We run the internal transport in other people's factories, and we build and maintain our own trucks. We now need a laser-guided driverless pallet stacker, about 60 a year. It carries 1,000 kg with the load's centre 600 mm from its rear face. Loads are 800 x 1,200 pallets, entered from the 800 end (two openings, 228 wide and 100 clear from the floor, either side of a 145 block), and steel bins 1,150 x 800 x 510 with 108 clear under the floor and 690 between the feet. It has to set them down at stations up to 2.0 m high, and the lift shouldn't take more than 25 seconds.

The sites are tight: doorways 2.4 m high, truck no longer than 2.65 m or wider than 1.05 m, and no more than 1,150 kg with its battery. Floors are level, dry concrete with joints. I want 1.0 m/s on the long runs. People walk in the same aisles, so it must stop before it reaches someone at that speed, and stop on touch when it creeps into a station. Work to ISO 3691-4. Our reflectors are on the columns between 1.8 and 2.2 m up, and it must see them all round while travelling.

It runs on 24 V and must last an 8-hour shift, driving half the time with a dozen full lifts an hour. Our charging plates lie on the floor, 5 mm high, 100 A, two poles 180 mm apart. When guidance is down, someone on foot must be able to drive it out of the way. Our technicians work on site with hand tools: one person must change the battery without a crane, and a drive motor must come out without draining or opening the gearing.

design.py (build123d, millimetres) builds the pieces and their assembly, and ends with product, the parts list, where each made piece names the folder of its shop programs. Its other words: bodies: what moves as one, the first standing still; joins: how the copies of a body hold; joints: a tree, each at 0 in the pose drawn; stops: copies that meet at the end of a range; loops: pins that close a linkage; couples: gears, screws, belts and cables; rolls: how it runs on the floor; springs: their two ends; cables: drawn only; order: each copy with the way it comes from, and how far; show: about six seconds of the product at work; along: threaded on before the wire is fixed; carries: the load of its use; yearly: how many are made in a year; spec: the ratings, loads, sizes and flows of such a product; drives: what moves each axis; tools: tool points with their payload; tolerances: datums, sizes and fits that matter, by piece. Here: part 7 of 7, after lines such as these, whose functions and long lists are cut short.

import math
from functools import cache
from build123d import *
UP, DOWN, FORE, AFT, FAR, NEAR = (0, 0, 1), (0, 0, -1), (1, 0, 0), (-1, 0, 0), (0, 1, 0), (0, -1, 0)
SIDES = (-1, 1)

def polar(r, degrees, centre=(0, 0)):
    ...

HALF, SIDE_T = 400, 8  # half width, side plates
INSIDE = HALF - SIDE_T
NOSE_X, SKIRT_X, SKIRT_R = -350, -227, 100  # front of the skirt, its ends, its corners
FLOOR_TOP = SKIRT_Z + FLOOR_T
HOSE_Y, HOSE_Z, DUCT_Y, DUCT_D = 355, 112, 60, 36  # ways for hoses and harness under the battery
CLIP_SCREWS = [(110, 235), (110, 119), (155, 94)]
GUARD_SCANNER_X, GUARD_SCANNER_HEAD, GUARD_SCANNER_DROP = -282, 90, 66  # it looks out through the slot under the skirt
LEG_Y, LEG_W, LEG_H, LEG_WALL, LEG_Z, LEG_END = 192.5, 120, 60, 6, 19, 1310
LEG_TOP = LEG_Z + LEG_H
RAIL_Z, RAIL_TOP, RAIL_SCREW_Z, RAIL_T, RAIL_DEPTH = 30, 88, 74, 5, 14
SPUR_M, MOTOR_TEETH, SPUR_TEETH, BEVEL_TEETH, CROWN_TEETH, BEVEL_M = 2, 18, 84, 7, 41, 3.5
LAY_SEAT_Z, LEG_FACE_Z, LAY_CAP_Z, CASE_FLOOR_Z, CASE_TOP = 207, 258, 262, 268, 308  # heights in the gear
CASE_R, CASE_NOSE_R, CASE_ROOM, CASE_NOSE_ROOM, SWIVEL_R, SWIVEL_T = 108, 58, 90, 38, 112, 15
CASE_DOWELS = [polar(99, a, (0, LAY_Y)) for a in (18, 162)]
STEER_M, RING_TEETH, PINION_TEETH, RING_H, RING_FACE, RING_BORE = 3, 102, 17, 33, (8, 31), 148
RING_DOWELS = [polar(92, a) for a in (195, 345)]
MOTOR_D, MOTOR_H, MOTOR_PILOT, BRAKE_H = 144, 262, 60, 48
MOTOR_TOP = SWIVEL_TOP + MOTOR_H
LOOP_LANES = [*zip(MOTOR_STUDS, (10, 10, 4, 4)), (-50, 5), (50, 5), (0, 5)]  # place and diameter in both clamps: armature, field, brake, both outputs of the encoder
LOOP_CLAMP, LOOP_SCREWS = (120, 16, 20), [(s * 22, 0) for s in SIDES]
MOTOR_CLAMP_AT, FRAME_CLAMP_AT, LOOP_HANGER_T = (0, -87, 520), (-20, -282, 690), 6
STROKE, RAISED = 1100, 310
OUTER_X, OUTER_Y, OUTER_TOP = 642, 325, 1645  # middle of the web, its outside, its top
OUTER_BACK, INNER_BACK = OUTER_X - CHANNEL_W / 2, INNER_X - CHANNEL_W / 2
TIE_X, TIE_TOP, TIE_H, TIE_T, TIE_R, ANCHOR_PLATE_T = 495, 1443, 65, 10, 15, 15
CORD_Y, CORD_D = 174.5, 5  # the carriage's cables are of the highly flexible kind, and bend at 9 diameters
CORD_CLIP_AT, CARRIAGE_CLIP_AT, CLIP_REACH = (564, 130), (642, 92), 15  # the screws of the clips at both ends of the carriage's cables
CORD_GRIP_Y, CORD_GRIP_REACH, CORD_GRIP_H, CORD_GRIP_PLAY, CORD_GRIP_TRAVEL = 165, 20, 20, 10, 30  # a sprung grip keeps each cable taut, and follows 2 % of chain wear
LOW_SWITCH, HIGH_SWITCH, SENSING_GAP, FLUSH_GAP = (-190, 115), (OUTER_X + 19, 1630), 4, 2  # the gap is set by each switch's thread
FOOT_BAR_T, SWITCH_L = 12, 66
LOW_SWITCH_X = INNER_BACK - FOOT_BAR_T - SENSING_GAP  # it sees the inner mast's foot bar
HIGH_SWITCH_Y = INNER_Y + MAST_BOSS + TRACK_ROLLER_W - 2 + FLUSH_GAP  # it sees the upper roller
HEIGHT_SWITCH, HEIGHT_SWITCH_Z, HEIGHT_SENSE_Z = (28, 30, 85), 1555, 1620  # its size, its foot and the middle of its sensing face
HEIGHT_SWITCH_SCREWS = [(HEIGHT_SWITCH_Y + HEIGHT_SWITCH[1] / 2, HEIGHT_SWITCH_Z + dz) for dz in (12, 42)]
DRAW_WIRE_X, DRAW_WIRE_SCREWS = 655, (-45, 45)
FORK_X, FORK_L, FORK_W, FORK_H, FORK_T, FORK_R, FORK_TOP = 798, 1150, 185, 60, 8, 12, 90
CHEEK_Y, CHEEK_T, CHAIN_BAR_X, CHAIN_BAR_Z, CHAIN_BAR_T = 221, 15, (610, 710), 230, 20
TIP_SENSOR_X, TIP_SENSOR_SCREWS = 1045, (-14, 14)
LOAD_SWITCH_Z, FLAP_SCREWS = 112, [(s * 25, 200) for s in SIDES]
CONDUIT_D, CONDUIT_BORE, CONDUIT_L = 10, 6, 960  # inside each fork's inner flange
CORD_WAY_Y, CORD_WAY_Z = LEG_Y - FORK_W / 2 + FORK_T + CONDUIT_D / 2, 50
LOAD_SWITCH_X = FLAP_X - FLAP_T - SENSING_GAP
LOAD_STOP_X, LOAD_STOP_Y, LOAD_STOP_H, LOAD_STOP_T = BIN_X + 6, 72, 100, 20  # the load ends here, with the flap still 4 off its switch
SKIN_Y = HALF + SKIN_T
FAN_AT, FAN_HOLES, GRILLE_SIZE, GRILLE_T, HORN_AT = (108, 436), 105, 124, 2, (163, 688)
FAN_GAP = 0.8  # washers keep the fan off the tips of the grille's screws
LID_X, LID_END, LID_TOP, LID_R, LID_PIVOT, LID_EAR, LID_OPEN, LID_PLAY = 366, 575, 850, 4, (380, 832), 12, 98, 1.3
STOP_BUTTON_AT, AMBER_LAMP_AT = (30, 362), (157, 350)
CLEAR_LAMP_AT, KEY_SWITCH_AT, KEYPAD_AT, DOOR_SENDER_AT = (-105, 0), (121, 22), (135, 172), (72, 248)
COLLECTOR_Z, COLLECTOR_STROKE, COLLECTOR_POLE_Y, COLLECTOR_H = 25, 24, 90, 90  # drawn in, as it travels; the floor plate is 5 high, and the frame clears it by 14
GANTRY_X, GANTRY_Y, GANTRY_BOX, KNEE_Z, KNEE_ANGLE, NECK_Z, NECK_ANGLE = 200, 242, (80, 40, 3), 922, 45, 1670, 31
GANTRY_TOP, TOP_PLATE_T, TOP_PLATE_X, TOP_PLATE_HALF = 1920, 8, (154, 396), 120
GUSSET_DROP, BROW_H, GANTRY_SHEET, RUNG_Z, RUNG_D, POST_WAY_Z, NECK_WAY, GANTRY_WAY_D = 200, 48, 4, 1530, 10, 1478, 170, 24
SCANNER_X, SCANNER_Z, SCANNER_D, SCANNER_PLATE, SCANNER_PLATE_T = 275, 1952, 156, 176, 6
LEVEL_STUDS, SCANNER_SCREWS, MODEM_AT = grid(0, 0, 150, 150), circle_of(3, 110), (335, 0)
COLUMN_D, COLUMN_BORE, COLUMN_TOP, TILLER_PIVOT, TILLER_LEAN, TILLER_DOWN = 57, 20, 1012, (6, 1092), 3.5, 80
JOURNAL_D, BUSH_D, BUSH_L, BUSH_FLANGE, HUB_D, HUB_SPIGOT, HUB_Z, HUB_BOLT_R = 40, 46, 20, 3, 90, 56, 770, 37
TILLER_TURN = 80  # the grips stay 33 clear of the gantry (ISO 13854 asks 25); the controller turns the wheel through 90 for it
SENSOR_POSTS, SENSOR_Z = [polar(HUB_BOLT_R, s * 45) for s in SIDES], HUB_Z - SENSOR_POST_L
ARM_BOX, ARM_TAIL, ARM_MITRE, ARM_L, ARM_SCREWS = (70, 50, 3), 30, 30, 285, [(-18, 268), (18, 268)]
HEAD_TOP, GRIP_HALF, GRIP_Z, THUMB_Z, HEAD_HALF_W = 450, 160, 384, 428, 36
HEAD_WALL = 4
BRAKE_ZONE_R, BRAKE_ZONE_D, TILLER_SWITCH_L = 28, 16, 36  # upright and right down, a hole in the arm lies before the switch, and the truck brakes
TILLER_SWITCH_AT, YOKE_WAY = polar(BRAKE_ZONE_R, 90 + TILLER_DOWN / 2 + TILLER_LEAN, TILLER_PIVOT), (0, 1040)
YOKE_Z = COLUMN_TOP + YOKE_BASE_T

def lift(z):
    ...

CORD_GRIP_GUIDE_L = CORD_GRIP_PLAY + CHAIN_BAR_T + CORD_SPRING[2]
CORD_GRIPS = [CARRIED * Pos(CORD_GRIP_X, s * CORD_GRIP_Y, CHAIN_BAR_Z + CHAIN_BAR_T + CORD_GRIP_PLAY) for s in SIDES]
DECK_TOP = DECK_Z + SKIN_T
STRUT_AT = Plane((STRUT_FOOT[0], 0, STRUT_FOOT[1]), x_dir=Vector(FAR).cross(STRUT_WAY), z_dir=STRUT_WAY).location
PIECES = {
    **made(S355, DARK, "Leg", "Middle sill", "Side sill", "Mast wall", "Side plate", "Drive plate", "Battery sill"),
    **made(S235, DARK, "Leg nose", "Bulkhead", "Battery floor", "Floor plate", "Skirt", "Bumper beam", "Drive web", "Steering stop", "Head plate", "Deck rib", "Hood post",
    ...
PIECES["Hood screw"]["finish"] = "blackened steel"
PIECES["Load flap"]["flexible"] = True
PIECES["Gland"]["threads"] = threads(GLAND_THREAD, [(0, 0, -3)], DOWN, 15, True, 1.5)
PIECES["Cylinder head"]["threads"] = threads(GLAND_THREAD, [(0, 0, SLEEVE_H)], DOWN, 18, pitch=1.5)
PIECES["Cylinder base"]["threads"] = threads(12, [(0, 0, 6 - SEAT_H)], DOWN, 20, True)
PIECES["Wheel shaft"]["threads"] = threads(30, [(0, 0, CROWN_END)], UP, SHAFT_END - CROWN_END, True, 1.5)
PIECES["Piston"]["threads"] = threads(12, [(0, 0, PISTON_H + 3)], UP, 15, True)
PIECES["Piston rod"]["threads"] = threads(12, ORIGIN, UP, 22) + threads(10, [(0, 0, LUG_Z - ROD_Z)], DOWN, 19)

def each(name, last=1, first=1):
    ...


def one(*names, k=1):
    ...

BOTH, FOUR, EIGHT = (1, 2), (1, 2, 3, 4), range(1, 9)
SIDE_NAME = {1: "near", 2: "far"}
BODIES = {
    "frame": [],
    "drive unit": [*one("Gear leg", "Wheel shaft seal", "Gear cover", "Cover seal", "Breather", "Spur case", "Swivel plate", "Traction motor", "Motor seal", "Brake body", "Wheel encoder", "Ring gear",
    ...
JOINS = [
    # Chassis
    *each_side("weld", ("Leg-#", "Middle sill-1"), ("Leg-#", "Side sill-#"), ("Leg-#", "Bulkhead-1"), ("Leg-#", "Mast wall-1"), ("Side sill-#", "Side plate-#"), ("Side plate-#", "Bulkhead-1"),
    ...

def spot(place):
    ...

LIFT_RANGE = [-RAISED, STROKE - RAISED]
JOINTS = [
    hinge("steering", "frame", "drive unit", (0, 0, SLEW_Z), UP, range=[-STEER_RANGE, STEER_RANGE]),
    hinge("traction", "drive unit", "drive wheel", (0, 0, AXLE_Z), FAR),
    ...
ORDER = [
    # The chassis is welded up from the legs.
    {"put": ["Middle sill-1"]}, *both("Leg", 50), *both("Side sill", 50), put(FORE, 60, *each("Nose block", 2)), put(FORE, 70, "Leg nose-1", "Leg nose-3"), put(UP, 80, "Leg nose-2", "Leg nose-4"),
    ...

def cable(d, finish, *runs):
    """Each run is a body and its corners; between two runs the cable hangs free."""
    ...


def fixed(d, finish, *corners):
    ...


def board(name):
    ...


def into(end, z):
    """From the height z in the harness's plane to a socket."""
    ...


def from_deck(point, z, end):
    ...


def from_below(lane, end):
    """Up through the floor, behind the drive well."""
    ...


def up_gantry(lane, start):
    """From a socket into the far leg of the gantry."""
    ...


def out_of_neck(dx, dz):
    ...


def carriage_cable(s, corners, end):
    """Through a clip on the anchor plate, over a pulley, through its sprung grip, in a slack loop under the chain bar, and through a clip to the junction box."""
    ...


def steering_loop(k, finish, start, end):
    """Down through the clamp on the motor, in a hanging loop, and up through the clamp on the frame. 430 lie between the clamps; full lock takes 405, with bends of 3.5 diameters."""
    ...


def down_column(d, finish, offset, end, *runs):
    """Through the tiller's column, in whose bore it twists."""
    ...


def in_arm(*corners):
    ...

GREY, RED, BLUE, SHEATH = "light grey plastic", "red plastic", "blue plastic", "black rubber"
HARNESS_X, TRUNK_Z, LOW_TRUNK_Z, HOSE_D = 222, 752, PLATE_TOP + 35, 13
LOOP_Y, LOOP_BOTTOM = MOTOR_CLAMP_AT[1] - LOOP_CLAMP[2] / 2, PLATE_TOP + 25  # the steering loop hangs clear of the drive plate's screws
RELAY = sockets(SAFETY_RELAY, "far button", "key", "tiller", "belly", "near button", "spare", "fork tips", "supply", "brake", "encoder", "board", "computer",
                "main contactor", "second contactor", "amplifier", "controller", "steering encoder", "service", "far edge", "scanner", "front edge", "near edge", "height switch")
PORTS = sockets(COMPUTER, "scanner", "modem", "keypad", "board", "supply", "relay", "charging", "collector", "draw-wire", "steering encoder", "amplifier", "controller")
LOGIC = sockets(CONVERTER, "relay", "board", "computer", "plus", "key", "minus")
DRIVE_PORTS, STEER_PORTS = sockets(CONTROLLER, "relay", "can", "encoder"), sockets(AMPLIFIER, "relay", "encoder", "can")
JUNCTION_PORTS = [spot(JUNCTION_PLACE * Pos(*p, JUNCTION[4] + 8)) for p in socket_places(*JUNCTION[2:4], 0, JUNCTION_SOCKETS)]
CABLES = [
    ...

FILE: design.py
    *[steering_loop(k, GREY, [(*polar(r, math.degrees(math.atan2(LOOP_Y, LOOP_LANES[k][0]))), z), (LOOP_LANES[k][0], LOOP_Y, z)],
                    lambda level, end=end: [(170, FRAME_CLAMP_AT[1] + LOOP_CLAMP[2] / 2, level), *into(end, TRUNK_Z - 12)])
      for k, end, r, z in ((4, RELAY["brake"], 64, MOTOR_TOP + 35), (5, RELAY["encoder"], 29, MOTOR_TOP + BRAKE_H + 18), (6, DRIVE_PORTS["encoder"], 29, MOTOR_TOP + BRAKE_H + 18))],
    fixed(5, GREY, (GUARD_SCANNER_X, -25, FLOOR_TOP + 102), (GUARD_SCANNER_X, -25, LOW_TRUNK_Z), (-215, 192, LOW_TRUNK_Z), (HARNESS_X, 192, LOW_TRUNK_Z), *into(RELAY["scanner"], LOW_TRUNK_Z)),
    *[from_deck((STOP_BUTTON_AT[0], s * STOP_BUTTON_AT[1]), DECK_TOP - 47, RELAY[name]) for s, name in zip(SIDES, ("near button", "far button"))],
    *[fixed(5, GREY, (60, s * (HALF + RAIL_DEPTH), RAIL_Z - 4), (60, s * (INSIDE - 7), RAIL_Z - 4), (100, s * (INSIDE - 7), CLIP_SCREWS[2][1] - CLIP_REACH),
            (220, s * (INSIDE - 7), CLIP_SCREWS[2][1] - CLIP_REACH), *from_below(2 * s, RELAY[name])) for s, name in zip(SIDES, ("near edge", "far edge"))],
    fixed(5, GREY, (NOSE_X - RAIL_DEPTH, -370, RAIL_Z - 4), (-260, -370, RAIL_Z - 4), (-200, 7 - INSIDE, 145), (40, 7 - INSIDE, 145), (70, 7 - INSIDE, CLIP_SCREWS[1][1] - CLIP_REACH),
          (200, 7 - INSIDE, CLIP_SCREWS[1][1] - CLIP_REACH), *from_below(-6, RELAY["front edge"])),
    down_column(4, SHEATH, (4, 3), RELAY["belly"], in_arm((3, 5, HEAD_TOP - HEAD_WALL - 3), (3, 5, 200), (-22, 5, 60), (-22, 5, 0)), ("tiller column", (4, 3, YOKE_Z - 5))),
    down_column(4, SHEATH, (0, 7), RELAY["tiller"], ("tiller column", *[(TILLER_SWITCH_AT[0], ARM_BOX[1] / 2 + FLUSH_GAP + TILLER_SWITCH_L + dy, TILLER_SWITCH_AT[1]) for dy in (0, 17)],
                                                    (YOKE_WAY[0], 60, YOKE_WAY[1]), (YOKE_WAY[0], 7, YOKE_WAY[1]))),
    # Deck, covers and tiller
    *[from_deck((AMBER_LAMP_AT[0], s * AMBER_LAMP_AT[1]), DECK_TOP - 16, board("lamps")) for s in SIDES],
    *[from_deck(KEY_SWITCH_AT, DECK_TOP - 40, end) for end in (board("key"), LOGIC["key"], RELAY["key"])],
    from_deck(KEYPAD_AT, DECK_TOP - 16, PORTS["keypad"]), from_deck(DOOR_SENDER_AT, DECK_TOP - 16, board("sender")),
    fixed(5, GREY, (*CLEAR_LAMP_AT, DECK_TOP - 16), (*CLEAR_LAMP_AT, HUB_Z + 12), (-60, -140, HUB_Z + 12), (70, -140, HUB_Z + 12), (110, -140, TRUNK_Z), *into(board("beacon"), TRUNK_Z)),
    fixed(5, GREY, (HORN_AT[0], 30 - SKIN_Y, HORN_AT[1]), (HORN_AT[0], -300, HORN_AT[1] + 20), *into(board("horn"), HORN_AT[1] + 20)),
    fixed(4, GREY, (FAN_AT[0], FAN_GAP + 25 - HALF, FAN_AT[1]), (FAN_AT[0], -340, FAN_AT[1]), *into(board("fan"), 600)),
    fixed(4, GREY, (30, 0, SENSOR_Z - 11), (80, 0, SENSOR_Z - 11), *into(board("potentiometer"), board("potentiometer")[2])),
    down_column(6, SHEATH, (-1, -3), board("tiller"), in_arm((0, -2, HEAD_TOP - HEAD_WALL - 3), (0, -2, 200), (-22, -2, 60), (-22, -2, 0)), ("tiller column", (-1, -3, YOKE_Z - 5))),
    *[cable(4, GREY, in_arm(*[(0, s * y, z) for y, z in ((HEAD_HALF_W - HEAD_WALL - 3, THUMB_Z), (10, THUMB_Z), (5, HEAD_TOP - HEAD_WALL - 3))])) for s in SIDES],
    # Mast
    fixed(4, GREY, (LOW_SWITCH_X - SWITCH_L, *LOW_SWITCH), (490, *LOW_SWITCH), (470, -150, HOSE_Z - 17), (420, 5 - DUCT_Y, HOSE_Z - 17), (380, 5 - DUCT_Y, HOSE_Z - 9), (320, 5 - DUCT_Y, HOSE_Z - 9),
          *from_below(-1, board("bottom"))),
    fixed(4, GREY, (HIGH_SWITCH[0], HIGH_SWITCH_Y + SWITCH_L, HIGH_SWITCH[1]), (HIGH_SWITCH[0], OUTER_Y + 72, HIGH_SWITCH[1]), (HIGH_SWITCH[0], OUTER_Y + 72, HIGH_SWITCH[1] - 50), (640, HOSE_Y - 10, 1480),
          (640, HOSE_Y - 10, HOSE_Z + 6), (310, HOSE_Y - 10, HOSE_Z + 6), *from_below(1, board("top"))),
    fixed(4, GREY, *[(OUTER_BACK - HEIGHT_SWITCH[0] / 2, HEIGHT_SWITCH_SCREWS[0][0], HEIGHT_SWITCH_Z - drop) for drop in (12, 40)], (OUTER_BACK - HEIGHT_SWITCH[0] / 2, HOSE_Y - 10, 1490),
          (633, HOSE_Y - 10, 1470), (633, HOSE_Y - 10, HOSE_Z - 6), (310, HOSE_Y - 10, HOSE_Z - 6), *from_below(3, RELAY["height switch"])),
    fixed(5, GREY, (DRAW_WIRE_X - 30, 0, LEG_TOP + 10), (548, 0, LEG_TOP + 10), (548, DUCT_Y - 5, HOSE_Z - 9), (320, DUCT_Y - 5, HOSE_Z - 9), *from_below(0, PORTS["draw-wire"])),
    # Gantry and carriage
    fixed(8, GREY, *up_gantry(2, PORTS["scanner"]), *out_of_neck(-3, 4), (460, 20, GANTRY_TOP - 40), (460, 0, SCANNER_Z + 36), (SCANNER_X + SCANNER_D / 2 + 45, 0, SCANNER_Z + 36)),
    fixed(6, GREY, *up_gantry(1, PORTS["modem"]), *out_of_neck(5, -3), (250, 0, GANTRY_TOP - 25), (MODEM_AT[0] - 40, 0, GANTRY_TOP - 25)),
    carriage_cable(-1, [*up_gantry(0, board("carriage")), (GANTRY_X + 3, GANTRY_Y, POST_WAY_Z + 3), (GANTRY_X + 3, CORD_Y, POST_WAY_Z + 3), (500, 60, TIE_TOP + 30), (525, -10, TIE_TOP + 100),
                        (CORD_CLIP_AT[0] - CLIP_REACH, -70, TIE_TOP + 7)], JUNCTION_PORTS[0]),

    carriage_cable(1, [*up_gantry(3, RELAY["fork tips"]), (GANTRY_X - 3, GANTRY_Y, POST_WAY_Z - 4), (GANTRY_X - 3, CORD_Y, POST_WAY_Z - 4), (470, 60, TIE_TOP + 20), (500, -10, TIE_TOP + 85),
                       (CORD_CLIP_AT[0] - CLIP_REACH, -40, TIE_TOP + 45), (CORD_CLIP_AT[0] - CLIP_REACH, 20, TIE_TOP + 7)], JUNCTION_PORTS[2]),
    *[cable(4, GREY, ("carriage", port, (*port[:2], port[2] + 22), (725, port[1], port[2] + 22), *[(x, y, z + 2 * RAISED) for x, y, z in run])) for port, run in (
        (JUNCTION_PORTS[4], [(725, 0, LOAD_SWITCH_Z), (LOAD_SWITCH_X - SWITCH_L, 0, LOAD_SWITCH_Z)]),
        *[(JUNCTION_PORTS[4 + s], [(740, s * CORD_WAY_Y, CORD_WAY_Z), (FORK_X + CONDUIT_L + 15, s * CORD_WAY_Y, CORD_WAY_Z), (FORK_X + TIP_SENSOR_X - 35, s * LEG_Y, FORK_TOP - FORK_T - 8),
                                   (FORK_X + TIP_SENSOR_X - 18, s * LEG_Y, FORK_TOP - FORK_T - 8)]) for s in SIDES])],
]

product = {
    "name": "Laser-guided pallet stacker (automated guided forklift vehicle)",
    "yearly": 60,
    "pieces": PIECES,
    "bodies": BODIES,
    "joins": JOINS,
    "joints": JOINTS,
    "stops": [
        {"joint": "lift", "at": LIFT_RANGE[0], "between": ["Piston-1", "Cylinder base-1"]},
        {"joint": "lift", "at": LIFT_RANGE[1], "between": ["Piston-1", "Gland-1"]},
        {"joint": "charging shoe", "at": 0, "between": one("Charging shoe", "Charging contacts")},
        {"joint": "charging shoe", "at": COLLECTOR_STROKE, "between": one("Charging shoe", "Charging contacts")},
        {"joint": "tiller swivel", "at": TILLER_TURN, "between": ["Column stop arm-1", "Deck rib-1"]},
        {"joint": "tiller swivel", "at": -TILLER_TURN, "between": ["Column stop arm-1", "Deck rib-2"]},
        {"joint": "tiller", "at": 0, "between": ["Tiller arm-1", "Tiller stop bar-1"]},
        {"joint": "tiller", "at": TILLER_DOWN, "between": ["Tiller arm-1", "Tiller stop bar-1"]},
        {"joint": "battery lid", "at": 0, "between": ["Battery lid-1", "Mast wall-1"]},
        {"joint": "battery lid", "at": LID_OPEN, "between": ["Lid handle-1", "Head plate-1"]},
    ],
    "springs": [{"copy": f"Cord spring-{k}", "from": [f"{SIDE_NAME[k]} cord grip", spot(grip * lift(-CORD_GRIP_GUIDE_L))], "to": ["carriage", spot(grip * lift(-CORD_GRIP_PLAY - CHAIN_BAR_T))]}
                for k, grip in zip(BOTH, CORD_GRIPS)],
    "loops": [{"between": ["gas spring rod", "tiller column"], "at": spot(STRUT_AT), "axis": list(FAR)}],
    "couples": [
        {"follows": "pinion shaft", "drive": "traction", "ratio": CROWN_TEETH / BEVEL_TEETH, "between": ["Bevel pinion-1", "Crown wheel-1"]},  # a matched pair from a gear maker
        {"follows": "traction rotor", "drive": "pinion shaft", "ratio": -SPUR_TEETH / MOTOR_TEETH, "between": ["Motor pinion-1", "Spur wheel-1"]},
        {"follows": "steering motor shaft", "drive": "steering", "ratio": -RING_TEETH / PINION_TEETH, "between": ["Steering pinion-1", "Ring gear-1"]},
        {"follows": "steering encoder shaft", "drive": "steering", "ratio": -RING_TEETH / PINION_TEETH, "between": ["Steering pinion-2", "Ring gear-1"]},
        {"follows": "carriage", "drive": "lift", "ratio": 1, "cable": True},  # by the two lift chains
    ],
    "rolls": {"along": list(FORE), "driven_by": "traction",
              "wheels": [["traction", "Drive tyre-1"], *[[f"load roller {k}", f"Load roller-{k}"] for k in FOUR], *[[f"{SIDE_NAME[k]} castor wheel", f"Castor wheel-{k}"] for k in BOTH]]},
    "drives": [
        {"joint": "steering", "by": one("Steering motor", "Steering motor shaft"), "rated": 180, "peak": 300, "speed": 55},
        {"joint": "traction", "by": one("Traction motor", "Traction rotor"), "rated": 175, "peak": 330, "speed": 550, "brake": True},
        {"joint": "lift", "by": one("Barrel", "Piston rod"), "rated": 24000, "peak": 27000, "speed": 60, "brake": True},  # both cylinders together; the check valve holds in place of a brake
        {"joint": "charging shoe", "by": one("Charging contacts", "Charging shoe"), "rated": 100, "peak": 150, "speed": 25, "brake": True},  # its screw locks itself in place of a brake
        {"joint": "scanner", "by": one("Scanner base", "Scanner head"), "rated": 0.05, "peak": 0.1, "speed": 2160},
    ],
    "tools": [{"on": "Fork-1", "at": [LOAD_STOP_X + 600, 0, FORK_TOP + 2 * RAISED], "payload_kg": 1000}],
    "cables": CABLES,
    "order": ORDER,
    "show": [
        {"move": {"lift": -270}, "seconds": 1},
        {"move": {"traction": -360, "scanner": 1080}, "seconds": 1.2},
        {"move": {"steering": 90}, "seconds": 0.6},
        {"move": {"steering": 0}, "seconds": 0.6},
        {"move": {"lift": 700, "scanner": 2160}, "seconds": 1.8},
        {"move": {"traction": 0, "scanner": 3240}, "seconds": 1.2},
    ],
    "carries": [{"on": each("Fork", 2), "newtons": 9810}],
    "tolerances": {
        "Swivel plate": {"datums": [[MOTOR_PILOT / 2 + 5, 0, 0]], "features": [{"at": [*p, SWIVEL_T / 2], "position": 0.03} for p in CASE_DOWELS + RING_DOWELS]},
        "Spur case": {"features": [{"at": [*p, CASE_TOP - 5], "size": "H7", "position": 0.03} for p in CASE_DOWELS]},
        "Ring gear": {"features": [{"at": [*p, 5], "size": "H7", "position": 0.03} for p in RING_DOWELS]},
    },
    "spec": {"grams": 935000,  # an estimate: 880 kg with the battery, and the bin
             "volts": 24, "run_hours": 8, "loads": [{"in": barrel, "bar": 140} for barrel in each("Barrel", 2)]},
}
